Subject: Survey vehicle for seabed sonar work

Hello,

We are a marine research group and build our own instruments. We need a torpedo-shaped autonomous underwater vehicle with a propeller, to image the seabed with synthetic aperture sonar. With our partner institutes we will build ten a year. We open our vehicles often, at sea, with hand tools.

It must work down to 300 m, run ten hours at an average 700 W from a 48 V battery, and reach 6 knots. It goes from sea water to fresh lakes, and stands on deck between -10 and +50 °C. Our rack takes 4.7 m length, 650 mm width and 820 mm height, and our deck gear allows 350 kg.

The crane picks it up at one point, proof-loaded to 8 kN. Towing pulls 500 N at the nose, and so does a hand line on the back.

It carries two sonar arrays that we already buy, each 1,088 x 112 x 50 mm and 9 kg, looking out to either side and slightly down. The nose should take up to 20 kg of instruments that look at the seabed; we change these between cruises. All our underwater connectors and small sensors screw into 7/16-20 UNF ports.

If water gets in or the main power fails, it must come up by itself. At the surface we must find it by day or night, and reach it by radio and satellite.

Hull, mechanics and wiring should cost under 45,000 euros a vehicle, without sonar, instruments, navigation and cells.

We have a general workshop with machine tools, sheet metal work, welding and printers. Foundries, moulders, platers, board makers and stockists are within reach, as for any firm in this trade.

Regards,
Head of vehicle engineering

**Design reasoning**

Depth sets the hull and the hours set its contents. At 300 m the sea presses with 3.03 MPa. Ten hours at 700 W is 7.0 kWh. Four stacks of 13 prismatic cells, 48 V and 37 Ah each, hold 4 x 48 x 37 = 7.1 kWh. That is thin. A fifth module would lengthen the hull by 371 mm and displace about 32 kg more, which the vehicle must also weigh to stay submerged: some 344 kg against the 350 allowed, with looms still to come. I stay with four.

**Hull as skin**

I could put pressure bottles inside a light flooded skin. Shrinking the 325 mm hull to a 300 mm bottle over the 2,010 mm of the two long sections loses 25 litres. Even with the tube 6 kg lighter, foam of 300 kg/m³ would need 26 to 27 litres to win the lift back, and the skin comes on top. So the pressure hull is the outer skin, and the nose, mast and fairings flood.

The tubes are seamless 6061-T6, 325 outside with a 15 mm wall. Hoop stress is 3.03 x 162.5 / 15 = 33 MPa. A 10 mm wall would carry the depth too, but rails, keel and mast are held by M5 threads drilled 9.8 mm blind. At the keel screws a 10 mm wall has only 8.5 mm left and the drill would break through; the 15 mm wall keeps 3.4 mm under the thread.

The hull parts at five joints, all with one spigot, two O-rings and a flush wedge clamp in two halves, drawn up by four M4 screws. One clamp half serves everywhere, a hundred a year. The joints' thinnest wall is the socket's 5 mm neck: 3.03 x 152.5 / 5 = 92 MPa if the spigot inside gave no support. Our mill cannot take a tube standing up, so the joint rings are finished loose, then bonded in on 28 mm plugs and pinned.

**Driving and steering through the wall**

A shaft seal that turns all day under 3 MPa will wear, and when it leaks it floods the motor. I use a magnetic coupling through a titanium can. The can's 1 mm wall carries 3.03 x 25 / 1 = 76 MPa. The coupling should slip near 11 N m, above the motor's 8 N m peak. The motor gives 4 N m at 1,800 rpm, or 754 W. With a frontal area of about 0.11 m² for hull and arrays, and an assumed drag coefficient of 0.2, 6 knots needs 107 N, or 332 W of thrust power, so propeller and hull together must reach 44 %.

Four fins turn whole, each on its own drive. Joining the elevators on one shaft would save a motor, but I need them apart against roll. The centre of mass lies an estimated 11 mm under the centre of buoyancy, so 4 N m of propeller torque heels the vehicle by asin(4 / (312 x 9.81 x 0.011)), about 7 degrees, unless the elevators work against each other.

Full helm at 6 knots puts 150 N on a fin. On the 16 mm stock that is 150 x 110 / 402 = 41 MPa at the outer bearing. A 4 N m gear motor and a 2:1 bevel pair give 7.5 N m after losses, enough for that force to land 50 mm from the stock. Fin stocks only swivel, so U-cup seals serve here.

The tail cone holds all this. Milled from solid it would start as a 144 kg billet; the price aim settles it as a sand casting. The price also settles the fairings, fins and mast shells, printed in ASA because ten sets would not pay for moulds. The nose is rotationally moulded HDPE, since a simple two-half mould replaces laying up glass by hand.

**Sonar, instruments and trim**

The arrays sit in HDPE carriers saddled on the hull, facing 8.5 degrees below horizontal. HDPE moves far more with heat than aluminium, so each carrier is fixed at its middle and slides in slots of 3.5 mm each way. The carriers cover two hull clamps. Each flank therefore comes off whole on six captive screws, reached through holes in the array.

Nose instruments hang from a 10 mm deck on two girders cantilevered off the bulkhead. With 20 kg at 517 mm the moment at the bulkhead is 101 N m, which even the girders' 50 mm high section would carry with 12 MPa.

The vehicle displaces an estimated 311 litres, so fresh water takes away 7.8 kg of lift. Ten steel plates under the aft fairings and twelve smaller ones in the nose weigh 9.2 kg in water, all reachable without opening the pressure hull. For each 5 kg/m³ less, one plate comes off each flank and one off the nose's forward stack. Their moments nearly cancel.

**Getting it back**

The steel strip under the belly is a 4.1 kg drop weight on two 200 N holding magnets. A watchdog, which a backup battery feeds while the bus is dead, lets it go on a leak or a timeout, such as follows a loss of the main supply. The mast carries radio and satellite antennas, each with its radio in its foot, so only power and data cross the hull. The strobe and tracker on top have their own cells.

The lift eye is held by three M8 bolts in a rail with twelve M5 screws. At 8 kN the bolts see 8,000 / (6 x 36.6) = 36 MPa in shear. If only the five nearest screws work, each carries 1,600 N, or 113 MPa. The eye's crown, taken as a beam over its 87 mm opening, sees about 120 MPa.

**Wiring and building**

Bought are cells, motors, bevel gears, bearings, seals, sensors, computers and connectors. Batteries and most electronics ride on two sleds that slide in from aft. Leads run in lanes along both sides of the trays, and through keyed plugs in the sleds' end plates. Those that cross a joint get about 150 mm of slack when the looms are made, for parting it.

Rings are bonded and the empty sections pressure-tested first. Then come wall fittings and their leads, the sleds, and the joints. The tail and the nose are built on the bench and go on whole, then flanks, rails, mast and keel.

**Check against the brief**

- 300 m: met by calculation for the plain walls, with 92 MPa at the aluminium socket necks, where the cone's cast A356-T6 yields at about 165, and buckling of the tubes only at 69,000 / 3.64 x (15 / 155)³ = 17 MPa; the ports, and each hull, to be pressure-tested.
- Ten hours at 700 W: 10.1 h on nominal capacity, with nothing for converter losses or ageing, so 2 % of either misses it. Not met with the 37 Ah cells, and the first thing I would enlarge; to be tested with the larger ones. With a fifth held back it takes 7.0 / 0.8 = 8.75 kWh, so the four stacks need cells of at least 46 Ah in the same format; their added weight has to be worked out against lift and trim.
- 6 knots: to be tested.
- Size: met, 4.22 m long, 586 mm across the elevators, 741 mm high.
- Mass: not shown yet. To the estimated 312 kg a full 20 kg of seabed instruments adds 20 - 10.5 = 9.5 kg, so about 322 of 350; the looms add a few, and they and the larger cells must be counted in before release.
- Crane, 8 kN: met by calculation for eye, bolts, rail and screws, with at most 120 MPa where 316 yields at about 205, and 8,000 / (6 x 8 x 10) = 17 MPa at the rail's holes; the clamps, which carry the overhanging ends, are to be proved in a test lift. From the rail's first hole the eye's crown would lie 39 to 72 mm aft of the estimated centre of mass, and the vehicle would hang nose-low; so the eye sits one 55 mm hole forward, where its crown spans that point.
- Tow, 500 N: met, about 24 MPa in the bracket. Hand line, 500 N: met, about 25 MPa in the aft rail's cheek, and 500 x 36 / 20 = 900 N, or 63 MPa, in the nearest M5 screw if it works alone; the aluminium yields at about 240 MPa, the screw at 205 or more.
- Arrays: size and angle met, but do yours have the six 8 mm key holes and six M5 side threads I drew? If not, the carriers' fixings must change before release. 7/16-20 ports: met.
- Nose instruments, 20 kg: met for strength, with 12 MPa in the girders and 101 / 0.2 = 505 N, or 25 MPa, in each one's M6 wall screw. Trim plates make way for only 2.9 kg of wet weight in sea water, and 1.7 kg in fresh; heavier sets must bring foam.
- Sea to fresh water: met with the 37 Ah cells; ten flank plates and five nose plates off give 7.5 kg of the 7.8, and the vehicle's slight buoyancy covers the rest. To be worked out again for the larger cells, since the plates then left make way for 1.7 kg at most.
- -10 to +50 °C: met for the carriers, which move about 2.8 mm at the outer hull screws for a swing of 50 K, and at most 516 x 0.0002 x 30 = 3.1 mm at the outer array screws from 20 °C, within 3.5 mm slots; the other plastics and the electronics to be tested.
- Coming up by itself: the weight gives 3.6 kg of lift in water. If the backup battery is dead too, it stays on and only the slight buoyancy is left, so the computer must refuse to dive with that battery flat. A large flood sinks the vehicle, which misses your need. To be tested for small leaks. How many litres must it still bring up? Every kilogram more of drop weight needs as much more lift from foam or hull.
- Being found and reached: to be tested afloat, since so light a reserve lifts little of the mast out. If no link comes up at the surface, the computer lets the drop weight go for 3.6 kg more lift, but only while the salinity probe reads water, or the steel could fall on someone on deck or under the crane; the same test, before the first cruise, must show that this works and that the vehicle then still floats upright. The watchdog's release has no such guard: the weight needs a pin for the deck, which isn't in the model yet.
- Hand tools at sea: met, but the batteries of either section need both flanks off first, since the two sleds are plugged together at the joint under the flanks.
- 45,000 euros: not costed; prices for all pieces and the labour must be added up before release. The cast cone, printed fairings, moulded nose and single clamp design serve it.
- Ten a year: met; no piece needs dearer tooling than a casting pattern and one simple mould.

**Still open**

The model below doesn't settle these yet:

- Larger cells: hold up release.
- Litres of leak water to bring up: your answer holds up release, as it may change the drop weight.
- Key holes and side threads in your arrays: your answer holds up release, as it may change the carriers' fixings.
- Deck pin for the drop weight: holds up release.
- Mass and price: to be added up before release.

design.py (build123d, millimetres) builds the pieces and their assembly, and ends with product, the parts list, where each made piece names the folder of its shop programs. Its other words: bodies: what moves as one, the first standing still; joins: how the copies of a body hold; joints: a tree, each at 0 in the pose drawn; couples: gears, screws, belts and cables; cables: drawn only; order: each copy with the way it comes from, and how far; show: about six seconds of the product at work; stands: false if it is held, hung or bolted down; yearly: how many are made in a year; spec: the ratings, loads, sizes and flows of such a product; drives: what moves each axis; tools: tool points with their payload; balances: it walks, flies, swims or balances. Part 1 of 5:

FILE: design.py
"""SAS: an autonomous underwater vehicle with synthetic aperture sonar.

x runs forward from the propeller nut, y to port. Heights are taken from the hull's axis,
and angles round the hull from the top toward starboard.
"""

import math
from functools import cache

from build123d import *


MIDDLE, LOW, HIGH = Align.CENTER, Align.MIN, Align.MAX
STANDING, HANGING = (MIDDLE, MIDDLE, LOW), (MIDDLE, MIDDLE, HIGH)
FORE, AFT, PORT, STARBOARD, UP, DOWN = (1, 0, 0), (-1, 0, 0), (0, 1, 0), (0, -1, 0), (0, 0, 1), (0, 0, -1)
BOTH = (1, -1)
DIAGONALS = (45, 135, 225, 315)

# ---------------------------------------------------------------- standard sizes
PITCH = {2.5: 0.45, 3: 0.5, 4: 0.7, 5: 0.8, 6: 1, 8: 1.25}  # ISO metric coarse
CLEAR = {2.5: 2.9, 3: 3.4, 4: 4.5, 5: 5.5, 6: 6.6, 8: 9}  # ISO 273 medium
HEAD = {2.5: 4.5, 3: 5.5, 4: 7, 5: 8.5, 6: 10, 8: 13}  # ISO 4762
COUNTERBORE = {4: 8, 5: 10, 6: 11}
KEY = {2.5: 2, 3: 2.5, 4: 3, 5: 4, 6: 5, 8: 6}
BUTTON = {3: (5.7, 1.65, 2), 4: (7.6, 2.2, 2.5), 5: (9.5, 2.75, 3), 6: (10.5, 3.3, 4), 8: (14, 4.4, 5)}  # ISO 7380: across, high, key
NUT = {6: (10, 5.2), 8: (13, 6.8)}  # ISO 4032: across flats, high
NUT_COLLAR = (12.2, 10.4, 2.4)  # ISO 7040 M8: the collar round the nylon insert
SHOULDER_D, SHOULDER_L, SHOULDER_THREAD, SHOULDER_HEAD = 6, 10, 9.5, (10, 4.5)  # ISO 7379 shoulder screw 6 x 10, M5
PORT_D, PORT_PITCH, PORT_STEM, PORT_FACE = 11.11, 1.27, 19, 26  # 7/16-20 UNF connector port and its spot face
PORT_HEX, STICK_HEX, MODEM_HEX = 6, 10, 16  # heights of the hexagons, so that a spanner passes under the bodies
STEM_SOCKET, STEM_PLUG_D, STEM_PLUG_L = (6.5, 8), 9, 24  # every fitting has a keyed socket in its stem, whose plug would pass the port
ELBOW_L, ELBOW_Z, ELBOW_ARM = 13, 8.5, (8, 14)  # angled plugs, where a sled slides past
LEAD = 0.5  # lead-in chamfer
CENTRE_R, CENTRE_DEPTH = 1.27, 2.2  # 60 degree centre hole
SMALL_CORD, SMALL_GLAND, SMALL_GROOVE = 2, 1.55, 2.7  # ISO 3601-2 piston groove: cord, depth, width
MID_CORD, MID_GLAND, MID_GROOVE = 3, 2.35, 4.15

# ---------------------------------------------------------------- hull
AXIS_Z = 283  # the lower rudder's tip touches the floor
HULL_R = 162.5
TUBE_WALL = 15  # seamless; carries 33 MPa at 300 m and buckles at 1700 m
BORE_R = HULL_R - TUBE_WALL
RING_R = 135  # the bore of tube 330 x 30
JOINTS = TAIL_JOINT, MAIN_JOINT, SONAR_JOINT, FRONT_JOINT, HEAD_JOINT = 833, 958, 1890, 2968, 3175
NOSE_SEAM = 3258
SOCKET_R, SOCKET_L = 147.5, 52  # 295 H8
SPIGOT_R, SPIGOT_L = 147.45, 40  # 295 f7
JOINT_LEAD, JOINT_LEAD_ANGLE = 2, 30
SOCKET_LEAD, SOCKET_LEAD_ANGLE = 4, 20  # ISO 3601-2 lead-in, which the O-rings pass
JOINT_CORD, JOINT_GLAND, JOINT_GROOVE = 5.3, 4.3, 7.1  # ISO 3601-2 piston groove: cord, depth, width
JOINT_RING = 280  # the O-ring's free bore; its groove stretches it by 2 %
JOINT_GROOVES = (-29, -16)
FLANGE_R, FLANGE_W, NECK_R, FLANK_ANGLE = 157.5, 8, 152.5, 10  # wedge flanges under the clamp
SEAT_W = 22.2
CLOCK_R, CLOCK_D, CLOCK_DEPTH = 153, 4, 5  # clocking pin
PLUG_R, PLUG_L, SPIGOT_RING_L, SOCKET_RING_L = BORE_R - 0.3, 28, 25, 56  # the rings' plugs, bonded into the tubes, and the seams' places
RING_PIN, RING_PIN_X = (8, 22), 11  # four flush pins clock each ring and back up its bond
SLED_LEAD = 1.5  # lead-in at the rings' bores
CLAMP_W = 44
CLAMP_GAP, CLAMP_LIFT, FLANK_PLAY = 3, 1, 0.02  # room to draw the wedges tight
CLAMP_SCREW_X, CLAMP_SCREW_R, CLAMP_EAR, CLAMP_NOTCH_X, CLAMP_NOTCH_END = 17, 158, 11, 13, 56
TOP_FLAT, KEEL_FLAT = 161.2, 159.7  # milled pads
BLIND_M5, BLIND_M6 = 9.8, 9.5  # blind threads in the hull wall
SERVICE_X, SERVICE_FLOOR, SERVICE_D, SERVICE_H = 46, 148, 34, 14  # flush ports in the adapter
SERVICE_ANGLES = -70, -90, -110, -130  # charging, data, switch and relief valve
GUARD_X, GUARD_D, GUARD_T, GUARD_SCREW_R, GUARD_SEAT, GUARD_SEAT_D = 100, 62, 2, 35, 157, 82
GUARD_SLOT, GUARD_PITCH = 3, 8
DEPTH_FLOOR, DEPTH_WELL_D = 146.5, 54
HOLLOW_R, HOLLOW_X, HOLLOW_END_R, HOLLOW_LAND = 150, 26, 31.5, 30  # the front section is hollowed but for a land under its sensor
BULKHEAD_X, BULKHEAD_T, WET_R = 30, 30, 140
NOSE_SEAT_R, NOSE_SEAT_L = 154.5, 30  # 2 clear of the shell's free-formed bore

# ---------------------------------------------------------------- tail and propeller
TAIL = [(190, 70.5), (300, 96), (400, 116), (480, 129.5), (570, 142), (705, 156), (TAIL_JOINT - SEAT_W, HULL_R)]
CONE_X, CONE_R = TAIL[0]
CONE_WALLS, MOUTH_R, MOUTH_L, CORE_STOCK = (14, 14, 11, 11, 11), 53, 22, 3  # thickest round the fin stocks
CAP_X, CAP_R, HOUSING_X, HOUSING_R = 38, 17.5, 128, 54
CAP_SCREW_R, CAP_SCREW_X, HOUSING_SCREW_R, HOUSING_SCREW_X = 46, 116, 63, 179
VENT_POCKET_X, VENT_POCKET_L, VENT_POCKET_W, VENT_FLOOR, VENT_X = 164, 44, 30, 50, 157
ANODE_X, ANODE_D, ANODE_T, ANODE_SUNK = 171, 26, 6, 3
PILOT_R, PILOT_L, CAN_LIP, CAN_COLLAR, CHAMBER_R = 39, 3, 2, 6, 36
CAN_R, CAN_WALL, CAN_FLOOR_X, CAN_FLOOR = 25, 1, 169, 5
MAGNET_X, MAGNET_L, INNER_MAGNET, OUTER_MAGNET, MAGNET_POLES = 141, 26, (19, 24), (27, 32), 12
CUP_R, CUP_FLOOR_X, CUP_END_X = 35, 176, 182
AFT_BEARING, AFT_BEARING_X = (17, 35, 10, 22.8), 188  # 6003: bore, outside, width, inner ring
FORE_BEARING, FORE_BEARING_X = (15, 32, 9, 20.4), 254  # 6002
STATOR_X, STATOR_L, STATOR_R, STATOR_BORE_R, WINDING_L, WINDING_RIM = 206, 38, 42.5, 31.5, 5.5, 2.2
ROTOR_R, ROTOR_BORE_R, ROTOR_OVER, STATOR_SLOTS, ROTOR_POLES = 30.9, 25.5, 2, 18, 20
ROTOR_KEY, ROTOR_KEY_X = (5, 25, 3), 226  # DIN 6885 A: width, length, depth in the shaft
SHIELD_X, SHIELD_T, SHIELD_SCREW_R = 261, 6, 48
LEAD_HOLE_R, LEAD_HOLE_D, LEAD_ANGLES = 34, 12, (135, 315)
GLUE, PRESS = 0.02, 0.005  # on the radius: a bonded seat's play, a bearing seat's interference (N7)
WATER_X, WATER_D, WATER_DEPTH, WATER_WAY_R, WATER_WAY_L, WATER_ANGLES = 90, 4, 35, 18, 33, (180, 270)
WET_SHAFT_R, WET_BUSH = 7, (14, 18, 20, 24, 2)  # bore, outside, length, flange and its thickness
END_FLOAT = 0.2  # at each thrust face
WASHER_D, WASHER_BORE, WASHER_T = 20, 8.5, 3  # bridges the hub's bore and keyway
THRUST_COLLAR = (12, 28, 2)  # clamped between hub and shoulder; it takes the forward thrust to the bush's flange
PROP_R, PROP_BLADES, PROP_ANGLE = 88, 3, -30
SHAFT_END, HUB_X, HUB_R, PROP_SEAT_R = -4, 10, 14, 6
PROP_KEY, PROP_KEY_X = (4, 14, 2.5), 24  # DIN 6885 A
BLADE = [(10, 12, 5.5, 54, 20), (19, 15, 4.8, 50, 20), (30, 23, 3.8, 42, 20), (45, 29, 3, 31, 19), (62, 30, 2.4, 24, 17),
         (76, 26, 2, 20, 15), (84, 18, 1.7, 18, 14), (PROP_R, 9, 1.5, 17, 13.5)]  # radius, chord, thickness, pitch angle, x
BLADE_EDGE, BLADE_FILLET = 0.28, 3.2

# ---------------------------------------------------------------- fins; a drive's origin is its bevel apex, z along the stock
RUDDER_X, ELEVATOR_X = 303, 353
RUDDER_APEX, ELEVATOR_APEX = 30, 40
ELEVATOR_SET, FIN_TRAVEL = 13, 25
FINS = {"upper rudder": (RUDDER_X, 0, RUDDER_APEX, 0), "lower rudder": (RUDDER_X, 180, RUDDER_APEX, 0),
        "starboard elevator": (ELEVATOR_X, 90, ELEVATOR_APEX, -ELEVATOR_SET), "port elevator": (ELEVATOR_X, -90, ELEVATOR_APEX, ELEVATOR_SET)}
FIN_TAIL, FIN_ROOT_NOSE, FIN_TIP_NOSE, FIN_ROOT, FIN_TIP = -110, 90, 0, (47, 90), AXIS_Z - RUDDER_APEX
FIN_THICK, FIN_PIN_Z, FIN_PIN_D, FIN_PIN_L = 0.13, 118, 4, 22
MODULE, PINION_TEETH, WHEEL_TEETH, FACE_W, BACKLASH = 1.5, 15, 30, 8, 0.16
WHEEL_HUB, PINION_HUB = (6, 16, 24), (4, 9.5, 27)  # bore radius, hub radius, end
PINION_BEARING, PINION_BEARING_X = (17, 26, 5, 19.9), PINION_HUB[2]  # 6803, which floats in the frame and takes 940 N at the peak torque
HUB_BEARING, HUB_BEARING_X = (15, 28, 7, 19.2), 52  # 6902, which locates the pinion, between a step and the motor's pilot; the motor's shaft carries torque only
WHEEL_SPIGOT_R, WHEEL_END, THRUST_WASHER = 12.9, 28, (26, 32, 1)  # the spigot keeps the wheel in its frame while the stock is out
WHEEL_KEY, WHEEL_KEY_Z, PINION_KEY, PINION_KEY_X = (4, 16, 2.5), 17, (2, 12, 1.2), 48  # DIN 6885 A
PINION_SCREW_X = 46  # the set screw bears on the key
STOP_PIN, STOP_PIN_R, STOP_Z, STOP_SLOT = (5, 18), 7.5, 20, (30, 5.4)  # stops the stock at 30 degrees
FRAME_X, FRAME_Z, FRAME_W, FRAME_BORE_R, FRAME_LEAD = (-30, 62), (-20, 40), 36, 13, 1.5
WINDOW_X, WINDOW_Z, PEDESTAL, STOP_STEP = (-25, 26.5), (-16.5, 25), (12.5, -3), (-19.5, 15.5)
FRAME_FLOAT, FRAME_LIFT = 0.8, 0.1  # the frame floats on its shoulder screw and follows the sleeve, which the cone alone locates
FRAME_DOWEL_X, FRAME_DOWEL_SLOT, FRAME_DOWEL_DEPTH = -22, 4.1, 6  # a dowel in a slot takes the frame's torque
GEARMOTOR_R, GEARMOTOR_L, GEARMOTOR_FLANGE, GEARMOTOR_PILOT_R, GEARMOTOR_HOLES = 16, 95, 4, 14, 14
GEARMOTOR_SHAFT_X, GEARMOTOR_THREAD, DRIVER_POST, DRIVER_POST_Y = 39, 9.5, 10, 11
SLEEVE_R, SLEEVE_HEAD_R, SLEEVE_FOOT, SLEEVE_TOP, SLEEVE_RING_Z, SLEEVE_NOTCH = 18, 19.5, 31.5, 66, 56.8, (4, 2.5, 3)
SLEEVE_THREAD, SLEEVE_PITCH, SLEEVE_THREAD_Z, SLEEVE_RELIEF = 34, 1.5, (43, 55), 2.5  # it screws into the cone
PORT_SPOT_R, PORT_SPOT_Z, PORT_LEAD, BOSS_R, BOSS_Z = 20.5, 62, 1, 26, (43.5, 59.5)
FIN_BUSH, FIN_BUSH_Z = (16, 18, 10, 22, 1), 40.5
INNER_SEAL, OUTER_SEAL, SEAL_SQUEEZE = (16, 24, 4), (16, 26, 4), 0.4
INNER_STEP, OUTER_STEP, SEAL_WASHER_T, SEAL_WASHER_PLAY = 44, 50.5, 2, 0.25  # each seal is backed by a washer on a step of its own
GLAND_R, GLAND_Z, GLAND_CLIP = 14, (57, 63.5), (29.4, 1.3, 1.2, 2.9)  # the outer bearing, which shuts the seals in; DIN 472: groove, its width, ring, its width
STOCK_END, STOCK_SHOULDER, STOCK_COLLAR, STOCK_TIP = 3, 29, (10, 2), 170
STOCK_CLIP_Z, STOCK_CLIP = 30.2, (15.2, 1.1, 1, 2.2)  # keeps the stock in its sleeve; DIN 471: groove, its width, ring, its width
TANG_Z, TANG_D, TANG_T, FIN_PLAY = 126, 14, 9, 0.2  # two flats on the stock turn the fin, and the pin keeps it on
SENSE_MAGNET = (6, 3)  # magnetised across, 1.2 above the encoder chip
BOARD_T, SPACER_L = 1.6, 2
ENCODER_W, ENCODER_Y, ENCODER_HOLE_Y = 20, (-13, 29), 9
DRIVER_W, DRIVER_Z = 50, (-14, 42)
SUPPLY_SOCKET, MOTOR_SOCKET, ENCODER_SOCKET = (0, 34), (0, -8.5), (21, 12)  # on a driver board's open face
PLATE_T, PLATE_SIDE, SPINE_END, SPINE_SCREW_Y = 5, 80, 393, 12

# ---------------------------------------------------------------- back
MODEM_X, MODEM_SEAT, MODEM_D, MODEM_L = 738, 154, 36, 52
MODEM_POCKET_D, MODEM_ROOF, MODEM_VENT_D, MODEM_CHANNEL = 42, 12, 4, (12, 5)  # the pocket floods from the notch and vents at its top
HUMP_TAIL, HUMP_NOSE, HUMP_TOP_NOSE, HUMP_W, HUMP_TOP, HUMP_SLOPE, HUMP_H = 575, 803, 772, 66, 223, 3, 85
HUMP_SCREW_X, HUMP_SCREW_Z, HUMP_NOTCH_X, HUMP_NOTCH_Z = 699, 218, 628, 149
HUMP_BOSS_D, HUMP_BOSS_Z = 24, (136, 146)  # inside the cone, under the screw
MAST_X = 982  # the antenna fin's trailing edge, from which its sizes run
MAST = [(150, 276, 82), (226, 284, 84), (402, 252, 76)]  # height, chord, thickness
MAST_TOP = MAST[-1][0]
MAST_WALL, MAST_SOLID_TAIL, MAST_PEG_Z = 4, 24, 300
FOOT_TOP, FOOT_L, MAST_VENT = 188, 213, (88, 296)
CAP_SEAM, CAP_SEAM_R, CAP_GROOVE = [(206, 405), (160, 218), (216, 186)], 15, (1.2, 0.6)  # the edge of the fin's nose cap is a groove in each shell
TONGUES, TONGUE_T, TONGUE_END, TONGUE_SCREW_Z = ((50, 20, 18), (199, 56, 36)), 10, 169, 177  # x, width, screw seat
TONGUE_CORNER, TONGUE_PLAY = 3, 0.3
ROOF_VENTS = ((110, 27), (110, -27), (238, 0))  # let the air out as it dives
FOOT_SCREW_X, FOOT_SEAT = (68, 182), 174
FOOT_WELL_X, FOOT_WELL, FOOT_DRAIN_X, FOOT_DRAIN_W, FOOT_DRAIN_Z = 125, (98, 40), (100, 125, 150), 14, 169  # the fin drains to port
STROBE_PORT_X, WHIP_X, GNSS_X = 93, 123, 156
WHIP_D, WHIP_L, GNSS_D, GNSS_L = 24, 220, 30, 245  # each antenna has its radio in its foot, so no radio signal crosses the hull
STROBE_X, STROBE_D, STROBE_H = 78, 55, 46  # its tinted dome stands clear of the roof
STROBE_THREAD, STROBE_TUBE, STROBE_NUT = (30, 1.5, 14), (27, 130), (36, 6)  # its own cells lie in a tube under the roof
WINDOW_MID, WINDOW_L, WINDOW_W, WINDOW_T = 170, 122, 46, 6
GNSS_HOLE_D, GNSS_POCKET = GNSS_D + 4, 4.5  # the satellite antenna looks at the sky through the window
WEDGE_X, WEDGE_TOP_X, WEDGE_END, WEDGE_W, WEDGE_H, WEDGE_PEGS = 10, 25, 48, 26, 56, (30, 41)
RAIL_W, RAIL_H, RAIL_SLOT, RAIL_FLOOR = 40, 43, 20, 10
AFT_RAIL_X, AFT_RAIL_L, AFT_RAIL_STEP, AFT_RAIL_BEVEL = 1256, 578, (22, 7), 26
AFT_RAIL_EYES, AFT_RAIL_EYE = ((23, 21), (545, 26)), (20, 7)
AFT_RAIL_SCREWS = (40, 165, 290, 415, 520)
LIFT_RAIL_X, LIFT_RAIL_L, LIFT_HOLE_X, LIFT_HOLE_PITCH, LIFT_HOLES, LIFT_HOLE_Z, LIFT_BOLTS = 1914, 414, 42, 55, 7, 29, 3
LINE_HOLE_X = 14
LIFT_RAIL_SCREWS = tuple(range(30, LIFT_RAIL_L, 34))
RAIL_NOSE_L, RAIL_NOSE_ROUND, RAIL_NOSE_SCREWS, RAIL_NOSE_SEAT = 235, 32, (40, 170), 28
RAIL_NOSE_HOLES = ((111, LIFT_HOLE_Z), (98, 14))
EYE = [(0, 10), (171, 10), (171, 96), (122, 144), (66, 144)]
EYE_OPENING = [(62, 55), (149, 55), (149, 87), (113, 122), (80, 122)]
EYE_T, EYE_CORNER, EYE_INNER_CORNER, EYE_EDGE = 19.6, 24, 10, 4

# ---------------------------------------------------------------- belly and flanks
LOG_X, LOG_D, LOG_H, LOG_STEM, LOG_HOLES, LOG_SEAT, LOG_RING = 1118, 115, 38, 20, (34, 20), 23, 28
LOG_PLUG_ANGLES, LOG_PLUG_Z, LOG_PLUG_D = (103, 120), 19, 7
KEEL_W, KEEL_H, KEEL_SCREW_Y, KEEL_SEAT = 60, 19, 20, 13
KEEL_BLOCK_X, PLATE_ANODE_X, PLATE_ANODE_L, KEEL_GAP, KEEL_END = 1180, 1244, 100, 1, 1834
KEEL_SCREW_X, PLATE_ANODE_SCREW = 38, 30
RELEASE_D, RELEASE_H, RELEASE_FLATS, RELEASE_PITCH, WEIGHT_GAP = 32, 12, 30, 300, 0.5  # the keel strip is the drop weight, 4.1 kg on two magnets
PROBE_X, PROBE_ANGLE, PROBE_SEAT, PROBE_BODY, PROBE_L = 1058, 108, 161.5, 55, 145
ARRAY_X, ARRAY_L, ARRAY_ANGLE = 1863, 1112, 98.5
ARRAY_H, ARRAY_FACE_W, ARRAY_DRAFT, ARRAY_EDGE, SADDLE_PLAY = 87, 130, 9, 6, 0.05
PANEL_L, PANEL_W, PANEL_T, PANEL_CORNER = 1088, 112, 50, 10
PANEL_SCREW_X, PANEL_SCREW_Z, PANEL_SEAT_Y = (40, 556, 1072), 46, 66
PANEL_PLAY, HEAD_PLAY, GROWTH = 0.3, 0.1, 3.5  # array and carrier are fixed at their middles; slots leave room for 50 K each way
CARRIER_SCREW_X, CARRIER_SCREW_Y, CARRIER_SEAT = (111, 556, 1001), 22, 24.5
CARRIER_SLEEVE, CARRIER_WASHER, CARRIER_SPOT_D, CARRIER_RECESS_D = (6.4, 10, 27), (6.4, 18, 1.6), 11, 26  # the screws clamp steel sleeves
SLEEVE_HOLE_D, SHOULDER_HOLE_D = 10.4, 6.2
# Each flank comes off whole, with array and fairings, to free the clamps: its six captive screws are turned through key holes in the array, and two dowels put it back in line.
KEY_HOLE_D, KEY_HOLE_RECESS = 8, (14, 3)
ARRAY_DOWEL, ARRAY_DOWEL_IN, ARRAY_DOWEL_HOLE = (8, 24), 8, (8.1, 18)
RELIEF_X, RELIEF_DEPTH, RELIEF_R = (52, 1080), 1, 10  # the saddle clears the clamps at both ends
ARRAY_PORT_X, ARRAY_PORT_SEAT, ARRAY_GLAND = 810, 161.5, 90
ARRAY_WELL_X, ARRAY_WELL = 765, (330, 70)  # holds the loop of the array's lead
TENON_L, TENON_W, TENON_H, TENON_SCREW_X, TENON_SCREW_Z, TENON_SEAT_Y = 45, 116, 56, -26, (12, 40), 66
TENON_RELIEF = 9.5
FAIRING = [(0, 130, 87), (60, 128, 85), (140, 121, 76), (220, 110, 59), (295, 93, 37), (340, 70, 21), (368, 45, 11), (382, 18, 6)]  # aft, wide, high
FAIRING_SPLIT = 165  # longer than the printer is high
FAIRING_WALL, FAIRING_SOLID, FAIRING_RIB, FAIRING_PEG_Y, FAIRING_PEG_Z = 5, (55, 280), 12, 22, 63
FRONT_CAP = [(0, 130, 87), (16, 126, 82), (30, 114, 68), (40, 90, 44)]  # forward, wide, high
FRONT_CAP_SCREWS, FRONT_CAP_SEAT = (30, 18), 14
# Trim: level and 1 % light in sea water. For each 5 kg/m3 less, one plate comes off each flank and one off the nose's forward stack, down to fresh water.
# The nose's other plates make up for a change of sensors and for errors of build; every stud has room for one plate more than is drawn.
TRIM_X, TRIM, TRIM_PLATES = -135, (130, 90, 8), 5  # under each aft fairing, 0.63 kg each in water
TRIM_PAD, TRIM_STUD_X, TRIM_STUD_L, TRIM_STUD_IN = 140, 40, 65, 7

# ---------------------------------------------------------------- nose; x from its seam
NOSE_STRAIGHT, NOSE_ROUND, NOSE_WALL = 590, 310, 6
BELLY_Z, BELLY_FLAT, STEP_TOP, STEP_FOOT, STEP_CORNER = -55, -90, 164, 82, 6
NOSE_NOTCH_L, NOSE_NOTCH_W, NOSE_SCREW_X, NOSE_VENT_X = 92, 58, 17, 609
NOSE_SCREW_ANGLES = range(45, 360, 45)
NOSE_DRAIN_X, NOSE_VENT_D = 50, 8
NOSE_TAPE, NOSE_TAPE_X = (8, 3), (3, 21)  # two bands of foam centre the shell on its seat
NOSE_SLEEVE, NOSE_HOLE_D = (5.3, 8, HULL_R - NOSE_SEAT_R), 8.4  # the screws clamp steel sleeves
NOSE_ANODE_X = 15
HATCH_X, HATCH_W, HATCH_CORNER = 190, 262, 12
PAN_POCKET_W, PAN_FLOOR, PAN_GAP, PAN_SCREW_X, PAN_SCREW_Z, PAN_SEAT_Y = 256.6, 7, 0.4, (283, 424, 565), -64, 143
DECK_Z, DECK_T, DECK_W, DECK_TAPER, DECK_END = -48, 10, 260, 715, (866, 60)
HANGER_X, HANGER_SECTION, HANGER_Y, HANGER_SCREW_X = (210, 610), (20, 25), 118, (240, 460, 590)
ANGLE, ANGLE_W, ANGLE_Y, ANGLE_PAIR, ANGLE_HOLES = (80, 80, 10), 60, 56, 16, 60
GIRDER_Y, GIRDER_T, GIRDER_H, GIRDER_EAR, GIRDER_SCREW_Z = 93, 10, 50, (16, 72), 62  # two girders carry the deck from the bulkhead
GIRDER_LEVEL, GIRDER_END, GIRDER_SCREW_X = (100, 250), (740, 25), range(0, 740, 120)
DECK_WINDOW_X, DECK_WINDOW = 130, (100, 150)
NOSE_TRIM_X, NOSE_TRIM, NOSE_TRIM_PLATES = (215, 502), (46, 192, 4), 6  # two stacks under the deck, behind the belly pan; 0.24 kg each in water
NOSE_STUD_Y, NOSE_STUD_L = 60, 44
TOW_ANGLE, TOW_ANGLE_W, TOW_X, TOW_HOLES, TOW_HOLE_D = (60, 50, 10), 40, 870, (45, 10), 24
TOW_COLLAR, TOW_RING = 46, (20, 3.5)
PUCK_X, PUCK_D, PUCK_TOP, PUCK_HOLES = 57, 52, 178, 14
SOUNDER_X, SOUNDER, SOUNDER_TOP, SOUNDER_HOLES = 358, (200, 160), 10, (110, 65)
PROFILER_X, PROFILER_D, PROFILER_FACE, PROFILER_TOP, PROFILER_HOLE_R, SENSOR_FLANGE = 630, 170, -132, 20, 95, 8
SCANNER_X, SCANNER_D, SCANNER_H, SCANNER_HOLES = 770, 80, 125, 25
FOAM_X, FOAM_T, FOAM_BLOCKS, FOAM_R, FOAM_TUNNEL, FOAM_ROD = 110, 80, 6, 153, (96, 62), (118, 10)
FOAM_NOTCHES, FRONT_FOAM_R = ((204, 17), (176, 26)), 145  # wide and high, over the girders and over the sounders
NOSE_PORTS, NOSE_PORT_Z, DECK_SOCKET_Z = (-80, -34, 34, 80), 85, 80

# ---------------------------------------------------------------- inside the hull
SLIDE_ANGLES, SLIDE_W, SLIDE_PIN_R, SLIDE_PLAY, SLIDE_RAMP = (145, 215), 16, 141, 0.2, 3
SLED_R, SLED_FLAT = RING_R - 0.4, -122  # the leads from the belly lie under the flat
SLED_SIDE = 112  # the sleds' plates pass the plugs and leads on the flanks with 15 mm to spare
CELLS, CELL_PITCH, CELL, CELL_FLOOR = 13, 27, (26.5, 148, 91), -100  # PHEV2 prismatic cell
END_PLATE_T, TIE_Y, TIE_Z, TIE_OUT = 10, 82, (-85, -25), 9
MODULE_X = (55, 440)
STAY_Y, STAY_Z, STAY_FLATS, STAY_STUD, STAY_THREAD = 100, -70, 10, 10, 14  # two stays tie the batteries to the chassis plate
STACK_PIN, STACK_PIN_Y, STACK_PIN_Z = (12, 8), 45, -55
MONITOR, MONITOR_HOLES, MONITOR_Z = (150, 80), (70, 35), -2
TRAY_Z, TRAY_T, TRAY_W, TRAY_LIP, TRAY_END, TRAY_END_W, TRAY_RELIEF = 20, 3, 200, 20, 36, 150, 14
TRAY_SCREW_Y, TRAY_END_SCREWS = 84, (55, 45)
CHASSIS_T, CHASSIS_R, CHASSIS_SCREW_R, FRONT_FRAME_BACK = 6, 146.5, 139.5, 64
CHASSIS_DOWEL_ANGLES, FRAME_TOP = (90, 270), 44
FEED_PLACES, FEED_D = ((-95, 66), (-52, 92), (52, 92), (95, 66)), 22
NOTCH_ANGLE, NOTCH_R, NOTCH_W, LIMBER_W = 22, 124, 16, 44  # ways through the plates' rims for the leads that lie on the hull's wall
LEAK, LEAK_END = (44, 16), 30  # probes lie in the bilge at both ends of each tube, and in the tail adapter
FAN, FAN_T, FAN_BORE, FAN_HOLES, FAN_Z = 60, 25, 57, (25, 25), 97  # drives the air over the units and back along the cold hull
POWER_X, POWER, POWER_HOLES, POWER_MIDDLE_POST, STANDOFF_L, STANDOFF_HOLE = 370, (170, 130), (80, 60), 14, 8, 4.2
BRANCH_X, BRANCH, BRANCH_HOLES = {MAIN_JOINT: 829, SONAR_JOINT: 935}, (60, 150), (20, 70)  # a distribution board at the front of each tray
UNITS = {  # section, x, y, length, width, height, grams, name as sold
    "Motor controller": (MAIN_JOINT, 85, 0, 160, 120, 48, 900, "brushless motor controller 48 V 30 A with Hall inputs"),
    "Contactor": (MAIN_JOINT, 225, -42, 70, 56, 58, 420, "sealed contactor 60 V 100 A, coil 48 V"),
    "Backup battery": (MAIN_JOINT, 225, 42, 80, 56, 45, 380, "lithium-ion backup battery 14.4 V 3 Ah with 24 V charger, fuse, protection and thermistor"),
    "Drive converter": (MAIN_JOINT, 545, -42, 130, 64, 42, 480, "isolated converter 48 V to 24 V 500 W"),
    "Logic converter": (MAIN_JOINT, 545, 42, 130, 64, 42, 420, "isolated converter 48 V to 24 V 18 A and 12 V 5 A, each output limited by itself, with remote on/off"),
    "Vehicle computer": (MAIN_JOINT, 710, 0, 170, 150, 62, 1700, "fanless vehicle computer 12 V 30 W"),
    "Sonar processor": (SONAR_JOINT, 190, 0, 260, 150, 70, 2600, "fanless sonar processor with storage 24 V 90 W"),
    "Inertial unit": (SONAR_JOINT, 410, 0, 150, 140, 60, 2600, "fibre-optic inertial navigation unit 24 V 12 W"),
    "Network switch": (SONAR_JOINT, 560, 0, 110, 130, 45, 450, "Ethernet switch 8 ports 24 V 6 W"),
    "Sonar transceiver": (SONAR_JOINT, 775, 0, 220, 150, 70, 2300, "synthetic aperture sonar transceiver 24 V 80 W"),
}  # the two hot sonar units each stand in the jet of a fan
UNIT_INSET, SOCKET_Z, SOCKET_OUT = 10, 28, 8
UNIT_PIN_X, UNIT_PIN_D = 65, 4  # two pins align the inertial unit
UNIT_PIN_HOLE, UNIT_PIN_TRAVEL = UNIT_PIN_D + 0.1, 1  # a round hole places the aft pin, and a slot along the hull gives the forward one its heading


# ================================================================ places
def facing(point, way):
    """A place whose z points out of a hole, toward the screw's head."""
    return Plane(origin=point, z_dir=way).location


def radial(x, angle, r):
    return Rot(angle, 0, 0) * Pos(x, 0, r)


def axial(x, r, angles, way):
    return [radial(x, angle, r) * Rot(0, 90 * way[0], 0) for angle in angles]


def within(frames, places):
    return [frame * place for frame in (frames if isinstance(frames, list) else [frames]) for place in places]


def sunk(places, depth):
    return [place * Pos(0, 0, -depth) for place in places]


def station(x):
    return Pos(x, 0, AXIS_Z)


def tan(angle):
    return math.tan(math.radians(angle))


ALONG = Rot(0, 90, 0)  # lays a part's z along the hull
TURNED = Rot(0, 0, 180)
MAIN_L, SONAR_L = SONAR_JOINT - MAIN_JOINT, FRONT_JOINT - SONAR_JOINT
SECTION_L = {MAIN_JOINT: MAIN_L, SONAR_JOINT: SONAR_L}
FLANK = (FLANGE_R - NECK_R) * tan(FLANK_ANGLE)
SEAT_END = CAP_X - WET_BUSH[4] - END_FLOAT
HUB_END = SEAT_END - THRUST_COLLAR[2]
CAN_X = HOUSING_X + PILOT_L
PLATE_X = SHIELD_X + SHIELD_T
SPINE_X = PLATE_X + PLATE_T
STACK_L = CELLS * CELL_PITCH
MODULE_L = STACK_L + 2 * END_PLATE_T
TRAY_TOP = TRAY_Z + TRAY_T
WET_FACE = HEAD_JOINT + BULKHEAD_X + BULKHEAD_T - NOSE_SEAM
DECK_TOP = DECK_Z + DECK_T
DRIVER_X = FRAME_X[1] + GEARMOTOR_L + DRIVER_POST
CONE_SLOPE = math.degrees(math.atan2(CONE_R - HOUSING_R, CONE_X - HOUSING_X))
CAP_SLOPE = math.degrees(math.atan2(HOUSING_R - CAP_R, HOUSING_X - CAP_X))

CLAMP_SCREWS = [facing((s * CLAMP_SCREW_X, -CLAMP_EAR, CLAMP_SCREW_R), STARBOARD) for s in BOTH]
SPIGOT_PINS = [radial(SPIGOT_RING_L + RING_PIN_X, angle, HULL_R) for angle in DIAGONALS]
SOCKET_PINS = [radial(-SOCKET_RING_L - RING_PIN_X, angle, HULL_R) for angle in DIAGONALS]
CAP_SCREWS = axial(CAP_SCREW_X, CAP_SCREW_R, DIAGONALS, AFT)
WATER_INLETS = [radial(WATER_X, angle, CAP_R + (WATER_X - CAP_X) * tan(CAP_SLOPE)) * Rot(0, -CAP_SLOPE, 0) for angle in WATER_ANGLES]
WATER_WAYS = axial(CAN_X, WATER_WAY_R, WATER_ANGLES, FORE)
HOUSING_SCREWS = axial(HOUSING_SCREW_X, HOUSING_SCREW_R, DIAGONALS, AFT)
SHIELD_SCREWS = axial(PLATE_X, SHIELD_SCREW_R, (90, 270), FORE)
PLATE_SCREWS = axial(SPINE_X, SHIELD_SCREW_R, DIAGONALS, FORE)
SPINE_SCREWS = [facing((PLATE_X, s * SPINE_SCREW_Y, 0), AFT) for s in BOTH]
ANODES = [radial(ANODE_X, s * 90, HOUSING_R + (ANODE_X - HOUSING_X) * tan(CONE_SLOPE)) * Rot(0, -CONE_SLOPE, 0) * Pos(0, 0, -ANODE_SUNK) for s in BOTH]
DRIVES = [radial(x, angle, apex) for x, angle, apex, _ in FINS.values()]
STOCKS = [drive * Rot(0, 0, fin[3]) for drive, fin in zip(DRIVES, FINS.values())]
PINIONS = [drive * ALONG * Rot(0, 0, -fin[3] * WHEEL_TEETH / PINION_TEETH) for drive, fin in zip(DRIVES, FINS.values())]
FRAME_SEAT = Pos(0, 0, FRAME_Z[0] + SHOULDER_L - FRAME_LIFT)
FRAME_FOOT = Pos(0, 0, FRAME_Z[0])
MOTOR_FACE = facing((FRAME_X[1], 0, 0), FORE)
ENCODER_HOLES = [Pos(0, s * ENCODER_HOLE_Y, 0) for s in BOTH]
GEARMOTOR_SCREWS = [facing((FRAME_X[1] + GEARMOTOR_FLANGE, a * GEARMOTOR_HOLES, b * GEARMOTOR_HOLES), FORE) for a in BOTH for b in BOTH]
DRIVER_PLACE = Plane((DRIVER_X, 0, 0), x_dir=PORT, z_dir=FORE).location
DRIVER_HOLES = [Pos(s * DRIVER_POST_Y, 0, 0) for s in BOTH]
SERVICE_PORTS = [radial(SERVICE_X, angle, SERVICE_FLOOR) for angle in SERVICE_ANGLES]
GUARD_PLACE = radial(GUARD_X, 90, GUARD_SEAT)
GUARD_HOLES = [Rot(0, 0, angle) * Pos(GUARD_SCREW_R, 0, 0) for angle in range(0, 360, 90)]
MAST_PORTS = [Pos(x, 0, TOP_FLAT) for x in (STROBE_PORT_X, WHIP_X, GNSS_X)]
FOOT_SCREWS = [Pos(x, 0, FOOT_SEAT) for x in FOOT_SCREW_X]
TONGUE_SCREWS = [facing((x, s * seat, TONGUE_SCREW_Z), (0, s, 0)) for s in BOTH for x, _, seat in TONGUES]
MAST_PEGS = [facing((x, 0, MAST_PEG_Z), PORT) for x, _, _ in TONGUES]
LIFT_HOLE_PLACES = [facing((LIFT_HOLE_X + k * LIFT_HOLE_PITCH, -RAIL_W / 2, LIFT_HOLE_Z), STARBOARD) for k in range(LIFT_HOLES)]
RAIL_NOSE_X = LIFT_RAIL_X + LIFT_RAIL_L
MAST_NOTCH_X = AFT_RAIL_X - MAST_X - 1
WEIGHT_X = PLATE_ANODE_X + PLATE_ANODE_L + KEEL_GAP
WEIGHT_L = KEEL_END - KEEL_GAP - WEIGHT_X
BELLY_ANODE = radial(PLATE_ANODE_X + PLATE_ANODE_L / 2, 180, KEEL_FLAT)
NOSE_ANODE = facing((NOSE_ANODE_X, 0, DECK_Z), DOWN) * Rot(0, 0, 90)
KEEL_SCREWS = [Pos(KEEL_SCREW_X, s * KEEL_SCREW_Y, KEEL_SEAT) for s in BOTH]
PLATE_ANODE_SCREWS = [Pos(s * PLATE_ANODE_SCREW, s * KEEL_SCREW_Y, KEEL_SEAT) for s in BOTH]
WEIGHT_PLACE = radial(WEIGHT_X + WEIGHT_L / 2, 180, KEEL_FLAT)
MAGNETS = [Pos(x, 0, 0) for x in (-RELEASE_PITCH / 2, RELEASE_PITCH / 2)]
LOG_SCREWS = [Pos(a * LOG_HOLES[0], b * LOG_HOLES[1], LOG_SEAT) for a in BOTH for b in BOTH]
ARRAYS = [radial(ARRAY_X, s * ARRAY_ANGLE, HULL_R) for s in BOTH]
CARRIER_SCREWS = [Pos(x, s * CARRIER_SCREW_Y, CARRIER_SEAT) for x in CARRIER_SCREW_X for s in BOTH]
CARRIER_SPOTS = sunk(CARRIER_SCREWS, CARRIER_SLEEVE[2])
ARRAY_DOWELS = [Pos(x, 0, 0) for x in CARRIER_SCREW_X[1:]]
PANEL_POCKET = PANEL_L + 2 * GROWTH + 1, PANEL_W + 2 * PANEL_PLAY
PANEL_SCREWS = [facing((x, s * PANEL_SEAT_Y, PANEL_SCREW_Z), (0, s, 0)) for x in PANEL_SCREW_X for s in BOTH]
TENON_SCREWS = [facing((TENON_SCREW_X, s * TENON_SEAT_Y, z), (0, s, 0)) for z in TENON_SCREW_Z for s in BOTH]
FAIRING_PEGS = [facing((-FAIRING_SPLIT, s * FAIRING_PEG_Y, FAIRING_PEG_Z), FORE) for s in BOTH]
CAP_FIXINGS = [facing((FRONT_CAP_SEAT, s * FRONT_CAP_SCREWS[0], FRONT_CAP_SCREWS[1]), FORE) for s in BOTH]
ARRAY_PORT = Pos(ARRAY_PORT_X, 0, ARRAY_PORT_SEAT - HULL_R)
TRIM_PLACES = within(ARRAYS, [Pos(TRIM_X, 0, TOP_FLAT - HULL_R)])
TRIM_STUDS = [Pos(s * TRIM_STUD_X, 0, 0) for s in BOTH]
NOSE_SCREWS = [radial(NOSE_SCREW_X, angle, HULL_R) for angle in NOSE_SCREW_ANGLES]
NOSE_VENTS = [radial(NOSE_VENT_X, 0, HULL_R), radial(NOSE_DRAIN_X, 180, HULL_R)]
BULKHEAD_PORTS = [facing((WET_FACE, y, NOSE_PORT_Z), FORE) for y in NOSE_PORTS]
BRACKETS = [Pos(WET_FACE, s * ANGLE_Y, DECK_TOP) for s in BOTH]
BRACKET_WALL_SCREWS = [facing((ANGLE[2], s * ANGLE_PAIR, ANGLE_HOLES), FORE) for s in BOTH]
BRACKET_DECK_SCREWS = [Pos(ANGLE_HOLES, s * ANGLE_PAIR, ANGLE[2]) for s in BOTH]
GIRDERS = [Pos(0, s * GIRDER_Y, 0) for s in BOTH]
GIRDER_WALL_SCREW = facing((WET_FACE + GIRDER_EAR[0], 0, GIRDER_SCREW_Z), FORE)
GIRDER_SCREWS = [facing((x, 0, DECK_Z), DOWN) for x in GIRDER_SCREW_X]
TOW_PLACE = Pos(TOW_X, 0, DECK_TOP) * TURNED
TOW_SCREWS = [Pos(TOW_HOLES[0], s * TOW_HOLES[1], TOW_ANGLE[2]) for s in BOTH]
HANGER_SCREWS = [facing((x, 0, DECK_Z - HANGER_SECTION[1] + 7), DOWN) for x in HANGER_SCREW_X]
HANGERS = [Pos(0, s * HANGER_Y, 0) for s in BOTH]
PAN_SCREWS = [facing((x, s * PAN_SEAT_Y, PAN_SCREW_Z), (0, s, 0)) for x in PAN_SCREW_X for s in BOTH]
SOUNDER_SCREWS = [facing((a * SOUNDER_HOLES[0], b * SOUNDER_HOLES[1], DECK_Z - SENSOR_FLANGE), DOWN) for a in BOTH for b in BOTH]
PROFILER_SCREWS = [Rot(0, 0, angle) * facing((PROFILER_HOLE_R, 0, DECK_Z - SENSOR_FLANGE), DOWN) for angle in DIAGONALS]
DECK_UNIT_SCREWS = [facing((x, s * y, DECK_Z), DOWN) for x, y in ((PUCK_X, PUCK_HOLES), (SCANNER_X, SCANNER_HOLES)) for s in BOTH]
FOAM_RODS = [facing((WET_FACE, s * FOAM_ROD[0], FOAM_ROD[1]), FORE) for s in BOTH]
NOSE_TRIM_PLACES = [Pos(x, 0, DECK_Z) * Rot(180, 0, 0) for x in NOSE_TRIM_X]
NOSE_STUDS = [Pos(0, s * NOSE_STUD_Y, 0) for s in BOTH]
MODULES = [station(section + x) for section in SECTION_L for x in MODULE_X]
TRAY_SCREWS = [Pos(x, s * TRAY_SCREW_Y, TRAY_TOP) for x in (END_PLATE_T / 2, MODULE_L - END_PLATE_T / 2) for s in BOTH]
TIES = [facing((MODULE_L, -TIE_Y, z), FORE) for z in TIE_Z] + [facing((0, TIE_Y, z), AFT) for z in TIE_Z]
TIE_THREADS = [facing((0, -TIE_Y, z), AFT) for z in TIE_Z]
STACK_PINS = [facing((x, s * STACK_PIN_Y, STACK_PIN_Z), way) for x, way in ((END_PLATE_T, AFT), (END_PLATE_T + STACK_L, FORE)) for s in BOTH]
MONITOR_PLACE = Pos(MODULE_L / 2, 0, MONITOR_Z)
STAYS = [facing((0, s * STAY_Y, STAY_Z), AFT) for s in BOTH]
STAY_L = SPIGOT_L + MODULE_X[0]
CHASSIS_DOWELS = axial(0, SLIDE_PIN_R, CHASSIS_DOWEL_ANGLES, AFT)
FEEDS = [facing((0, y, z), AFT) for y, z in FEED_PLACES]
UNIT_PINS = [facing((s * UNIT_PIN_X, 0, 0), DOWN) for s in BOTH]
POWER_PLACE = Pos(POWER_X, 0, TRAY_Z + STANDOFF_L + 2)


def corners(half):
    return [Pos(a * half[0], b * half[1], 0) for a in BOTH for b in BOTH]


POWER_POSTS = corners(POWER_HOLES) + [Pos(POWER_MIDDLE_POST, s * POWER_HOLES[1], 0) for s in BOTH]
FAN_PLACE = facing((CHASSIS_T, 0, FAN_Z), FORE)
BRANCH_POSTS = corners(BRANCH_HOLES)
FAN_THREADS = within(FAN_PLACE, corners(FAN_HOLES))
FLANGE_THREADS = [facing((0, s * TRAY_END_SCREWS[0], TRAY_END_SCREWS[1]), AFT) for s in BOTH]


def unit_holes(name):
    return corners([size / 2 - UNIT_INSET for size in UNITS[name][3:5]])


def unit_place(name):
    return Pos(*UNITS[name][1:3], TRAY_TOP)


def rail_screws(xs, seat=RAIL_FLOOR - 5):
    return [Pos(x, 0, seat) for x in xs]


def tray_span(section):
    return -SPIGOT_L, SECTION_L[section] - FRONT_FRAME_BACK


def tray_end_screws(section):
    aft, fore = tray_span(section)
    return [facing((x, s * TRAY_END_SCREWS[0], TRAY_END_SCREWS[1]), way) for x, way in ((aft + TRAY_T, FORE), (fore - TRAY_T, AFT)) for s in BOTH]


def ring_pins(section):
    return SPIGOT_PINS + within(Pos(SECTION_L[section], 0, 0), SOCKET_PINS)


def slide_span(section):
    return SPIGOT_RING_L + PLUG_L, SECTION_L[section] - SOCKET_RING_L - PLUG_L


def in_bilge(x, r):
    """The place of a leak probe, lying on its two long edges in a bore."""
    return Pos(x, 0, -math.sqrt(r ** 2 - (LEAK[1] / 2) ** 2))


def growth(place):
    """How far the hole at a place along an array is drawn out each way."""
    return 0 if place.position.X == ARRAY_L / 2 else GROWTH


# ================================================================ features
def outline(points, plane=Plane.XY):
    with BuildSketch(plane) as sketch:
        Polygon(*points, align=None)
    return sketch.sketch


def upright(points):
    """The half section (z, r) of a piece that is round about z."""
    return outline([(r, z) for z, r in points], Plane.XZ)


def holes(places, d, depth, above=0):
    with Locations(*sunk(places, -above)):
        Cylinder(d / 2, depth + above, align=HANGING, mode=Mode.SUBTRACT)

def screw_holes(places, size, depth, above):
    """Clearance holes under counterbores, whose floors are the places."""
    holes(places, CLEAR[size], depth)
    holes(places, COUNTERBORE[size], 0, above)


def slots(places, d, travel, depth, above=0):
    """Holes that are drawn out each way along the piece's x."""
    for place in places:
        with BuildSketch(Plane(place.position, x_dir=FORE, z_dir=Plane(place).z_dir).offset(above)) as plan:
            SlotCenterToCenter(2 * travel, d) if travel else Circle(d / 2)
        extrude(plan.sketch, amount=-depth - above, mode=Mode.SUBTRACT)


def countersinks(places, d, depth):
    with Locations(*places):
        Cone(d / 2 - depth, d / 2, depth, align=HANGING, mode=Mode.SUBTRACT)


def pegs(places, d, height):
    with Locations(*places):
        Cylinder(d / 2, height, align=STANDING)


def block(x, y, z, mode=Mode.ADD):
    with Locations((x[0], y[0], z[0])):
        Box(x[1] - x[0], y[1] - y[0], z[1] - z[0], align=LOW, mode=mode)


def across(width):
    return -width / 2, width / 2


def saddle(x, z, play):
    """Takes away the hull, whose axis lies at height z."""
    with Locations(Pos(x[0], 0, z) * ALONG):
        Cylinder(HULL_R + play, x[1] - x[0], align=STANDING, rotation=(0, 0, 180 if z > 0 else 0), mode=Mode.SUBTRACT)


def groove(x, r, depth, width):
    return [(x, r), (x, r - depth), (x + width, r - depth), (x + width, r)]


def foil(plane, tail, nose, thick, crest, edge):
    """A symmetric section with an elliptic nose and a parabolic tail, thickest at crest of its chord."""
    crown = nose - crest * (nose - tail)
    rear = [(tail + (crown - tail) * k / 5, edge / 2 + (thick - edge) / 2 * (1 - (1 - k / 5) ** 2)) for k in range(5)]
    front = [(crown + (nose - crown) * math.sin(math.radians(a)), thick / 2 * math.cos(math.radians(a))) for a in (0, 20, 40, 58, 74)]
    with BuildSketch(plane) as sketch:
        with BuildLine():
            side = Spline(*rear, *front, (nose, 0), tangents=[(1, (thick - edge) / (crown - tail)), (0, -1)])
            mirror(side, Plane.XZ)
            Line((tail, edge / 2), (tail, -edge / 2))
        make_face()
    return sketch.sketch


# ================================================================ hull sections
JOINT_CHAMFER, SOCKET_CHAMFER = JOINT_LEAD * tan(JOINT_LEAD_ANGLE), SOCKET_LEAD * tan(SOCKET_LEAD_ANGLE)


def spigot():
    """The aft end of every section, with two O-ring grooves and the clamp's wedge flange."""
    seals = [point for x in JOINT_GROOVES for point in groove(x, SPIGOT_R, JOINT_GLAND, JOINT_GROOVE)]
    return [(-SPIGOT_L, RING_R), (-SPIGOT_L, SPIGOT_R - JOINT_CHAMFER), (JOINT_LEAD - SPIGOT_L, SPIGOT_R), *seals,
            (0, SPIGOT_R), (0, FLANGE_R), (FLANGE_W, FLANGE_R), (FLANGE_W + FLANK, NECK_R), (SEAT_W, NECK_R)]


def socket(x):
    """The forward end of every section."""
    return [(x - SEAT_W, NECK_R), (x - FLANGE_W - FLANK, NECK_R), (x - FLANGE_W, FLANGE_R), (x, FLANGE_R),
            (x, SOCKET_R + SOCKET_CHAMFER), (x - SOCKET_LEAD, SOCKET_R), (x - SOCKET_L, SOCKET_R)]


def short_section(length):
    return [*spigot(), (SEAT_W, HULL_R), (length - SEAT_W, HULL_R), *socket(length), (length - SOCKET_L, RING_R)]


def clock_pin_hole():
    holes(axial(0, CLOCK_R, [0], AFT), CLOCK_D, CLOCK_DEPTH)


def clock_socket(x):
    holes(axial(x, CLOCK_R, [0], FORE), CLOCK_D + 0.1, CLOCK_DEPTH + 0.5)


HEAD_SEAM = NOSE_SEAM - HEAD_JOINT
PLUG_END = SPIGOT_RING_L + PLUG_L
SOCKET_PLUG_X = -SOCKET_RING_L - PLUG_L
SPIGOT_RING = [(SLED_LEAD - SPIGOT_L, RING_R), (-SPIGOT_L, RING_R + SLED_LEAD), *spigot()[1:], (SEAT_W, HULL_R), (SPIGOT_RING_L, HULL_R), (SPIGOT_RING_L, PLUG_R),
               (PLUG_END - 1, PLUG_R), (PLUG_END, PLUG_R - 1), (PLUG_END, RING_R)]
SOCKET_RING = [(SOCKET_PLUG_X + SLED_LEAD, RING_R), (SOCKET_PLUG_X, RING_R + SLED_LEAD), (SOCKET_PLUG_X, PLUG_R - 1), (SOCKET_PLUG_X + 1, PLUG_R), (-SOCKET_RING_L, PLUG_R),
               (-SOCKET_RING_L, HULL_R), (-SEAT_W, HULL_R), *socket(0), (-SOCKET_L, RING_R)]
TAIL_ADAPTER = short_section(MAIN_JOINT - TAIL_JOINT)
FRONT_SECTION = short_section(HEAD_JOINT - FRONT_JOINT)
HEAD_BULKHEAD = [(BULKHEAD_X, 0), (BULKHEAD_X, RING_R), *spigot(), (SEAT_W, HULL_R), (HEAD_SEAM, HULL_R), (HEAD_SEAM, NOSE_SEAT_R),
                 (HEAD_SEAM + NOSE_SEAT_L - 1, NOSE_SEAT_R), (HEAD_SEAM + NOSE_SEAT_L, NOSE_SEAT_R - 1), (HEAD_SEAM + NOSE_SEAT_L, WET_R),
                 (BULKHEAD_X + BULKHEAD_T, WET_R), (BULKHEAD_X + BULKHEAD_T, 0)]
LIP_R, WEB_R = NECK_R + CLAMP_LIFT, FLANGE_R + CLAMP_LIFT
LIP_X, WEB_X = (FLANGE_W + FLANK_PLAY + (FLANGE_R - r) * tan(FLANK_ANGLE) for r in (LIP_R, WEB_R))
CLAMP = [(-CLAMP_W / 2, LIP_R), (-CLAMP_W / 2, HULL_R), (CLAMP_W / 2, HULL_R), (CLAMP_W / 2, LIP_R), (LIP_X, LIP_R), (WEB_X, WEB_R), (-WEB_X, WEB_R), (-LIP_X, LIP_R)]
CONE_INSIDE = [(CONE_X + MOUTH_L, MOUTH_R + 4), *[(x, r - wall) for (x, r), wall in zip(TAIL[1:-1], CONE_WALLS)], (TAIL_JOINT - SOCKET_L, SOCKET_R - CORE_STOCK)]
CONE_MOUTH = [(CONE_X + MOUTH_L, MOUTH_R), (CONE_X + JOINT_LEAD, MOUTH_R), (CONE_X, MOUTH_R + JOINT_CHAMFER)]
CONE_BOSSES = ((DRIVES, 2 * BOSS_R, BOSS_Z), ([Pos(HUMP_SCREW_X, 0, 0)], HUMP_BOSS_D, HUMP_BOSS_Z))


def cone_bosses(mode=Mode.ADD):
    """Cast inside the cone, for the fin sleeves' threads and under the modem fairing's screw."""
    for places, d, z in CONE_BOSSES:
        with Locations(*sunk(places, -z[0])):
            Cylinder(d / 2, z[1] - z[0], align=STANDING, mode=mode)


def make_tail_cone():  # the foundry also heat-treats it to T6 and impregnates it under vacuum
    with BuildPart() as cone:
        with BuildSketch():
            with BuildLine():
                Spline(*TAIL)
                Polyline(TAIL[-1], *socket(TAIL_JOINT), CONE_INSIDE[-1])
                Spline(*CONE_INSIDE)
                Polyline(CONE_INSIDE[0], *CONE_MOUTH, TAIL[0])
            make_face()
        revolve(axis=Axis.X)
        cone_bosses()
        clock_socket(TAIL_JOINT)
        holes(axial(CONE_X, HOUSING_SCREW_R, DIAGONALS, AFT), 4, 12)
        fin_ports = sunk(DRIVES, -PORT_SPOT_Z)
        holes(fin_ports, SLEEVE_THREAD, PORT_SPOT_Z - BOSS_Z[0] + 1)
        holes(fin_ports, 2 * SLEEVE_R, PORT_SPOT_Z - SLEEVE_THREAD_Z[1])
        holes(fin_ports, 2 * PORT_SPOT_R, 0, 12)
        with Locations(*fin_ports):
            Cone(SLEEVE_R, SLEEVE_R + PORT_LEAD * tan(JOINT_LEAD_ANGLE), PORT_LEAD, align=HANGING, mode=Mode.SUBTRACT)
        modem = [Pos(MODEM_X, 0, MODEM_SEAT)]
        holes(modem, MODEM_D + 2, 0, 10)
        holes(modem, PORT_D, 20)
        holes([Pos(HUMP_SCREW_X, 0, HUMP_SCREW_Z - 70)], 5, 2.5, 12)
    return cone.part


def make_tail_adapter():
    with BuildPart() as adapter:
        revolve(outline(TAIL_ADAPTER), Axis.X)
        clock_pin_hole()
        clock_socket(MAIN_JOINT - TAIL_JOINT)
        holes(SERVICE_PORTS, SERVICE_D, 0, 20)
        holes(SERVICE_PORTS, PORT_D, 20)
    return adapter.part


def make_spigot_ring():
    with BuildPart() as ring:
        revolve(outline(SPIGOT_RING), Axis.X)
        clock_pin_hole()
        holes(axial(-SPIGOT_L, CHASSIS_SCREW_R, DIAGONALS, AFT), 4, 10.5)
        holes(within(Pos(-SPIGOT_L, 0, 0), CHASSIS_DOWELS), 4, 6)
        holes(axial(PLUG_END, SLIDE_PIN_R, SLIDE_ANGLES, FORE), 4, 6)
        holes(SPIGOT_PINS, *RING_PIN)
        block((0, PLUG_END), across(100), (TOP_FLAT, HULL_R + 1), Mode.SUBTRACT)
    return ring.part


def make_socket_ring():
    with BuildPart() as ring:
        revolve(outline(SOCKET_RING), Axis.X)
        clock_socket(0)
        holes(axial(SOCKET_PLUG_X, SLIDE_PIN_R, SLIDE_ANGLES, AFT), 4, 6)
        holes(SOCKET_PINS, *RING_PIN)
    return ring.part


def tube(section):
    revolve(outline([(SPIGOT_RING_L, BORE_R), (SPIGOT_RING_L, HULL_R), (SECTION_L[section] - SOCKET_RING_L, HULL_R), (SECTION_L[section] - SOCKET_RING_L, BORE_R)]), Axis.X)
    holes(ring_pins(section), *RING_PIN, 1)


def make_main_tube():
    here = Pos(-MAIN_JOINT, 0, 0)
    with BuildPart() as hull:
        tube(MAIN_JOINT)
        block((0, MAIN_L), across(100), (TOP_FLAT, HULL_R + 1), Mode.SUBTRACT)
        block((LOG_X - LOG_D / 2 - 2 - MAIN_JOINT, MAIN_L), across(100), (-HULL_R - 1, -KEEL_FLAT), Mode.SUBTRACT)
        holes(within(here * Pos(AFT_RAIL_X, 0, TOP_FLAT), rail_screws(AFT_RAIL_SCREWS, 0)), 5, BLIND_M5)
        holes(within(here * Pos(MAST_X, 0, TOP_FLAT), rail_screws(FOOT_SCREW_X, 0)), 5, BLIND_M5)
        keel = within(radial(KEEL_BLOCK_X, 180, KEEL_FLAT), KEEL_SCREWS) + within(BELLY_ANODE, PLATE_ANODE_SCREWS)
        holes(sunk(within(here, keel), KEEL_SEAT), 5, BLIND_M5)
        log, probe = here * radial(LOG_X, 180, KEEL_FLAT), here * radial(PROBE_X, PROBE_ANGLE, PROBE_SEAT)
        holes(sunk(within(log, LOG_SCREWS), LOG_SEAT), 5, BLIND_M5)
        holes([log], LOG_STEM + 0.5, 20)
        holes([probe], PORT_FACE, 0, 5)
        trim = within(here, TRIM_PLACES)
        with Locations(*trim):
            Box(TRIM_PAD, 100, 5, align=STANDING, mode=Mode.SUBTRACT)
        holes(within(trim, TRIM_STUDS), 6, BLIND_M6)
        holes([*within(here * Pos(MAST_X, 0, 0), MAST_PORTS), *within(here * WEIGHT_PLACE, MAGNETS), probe], PORT_D, 20)
    return hull.part
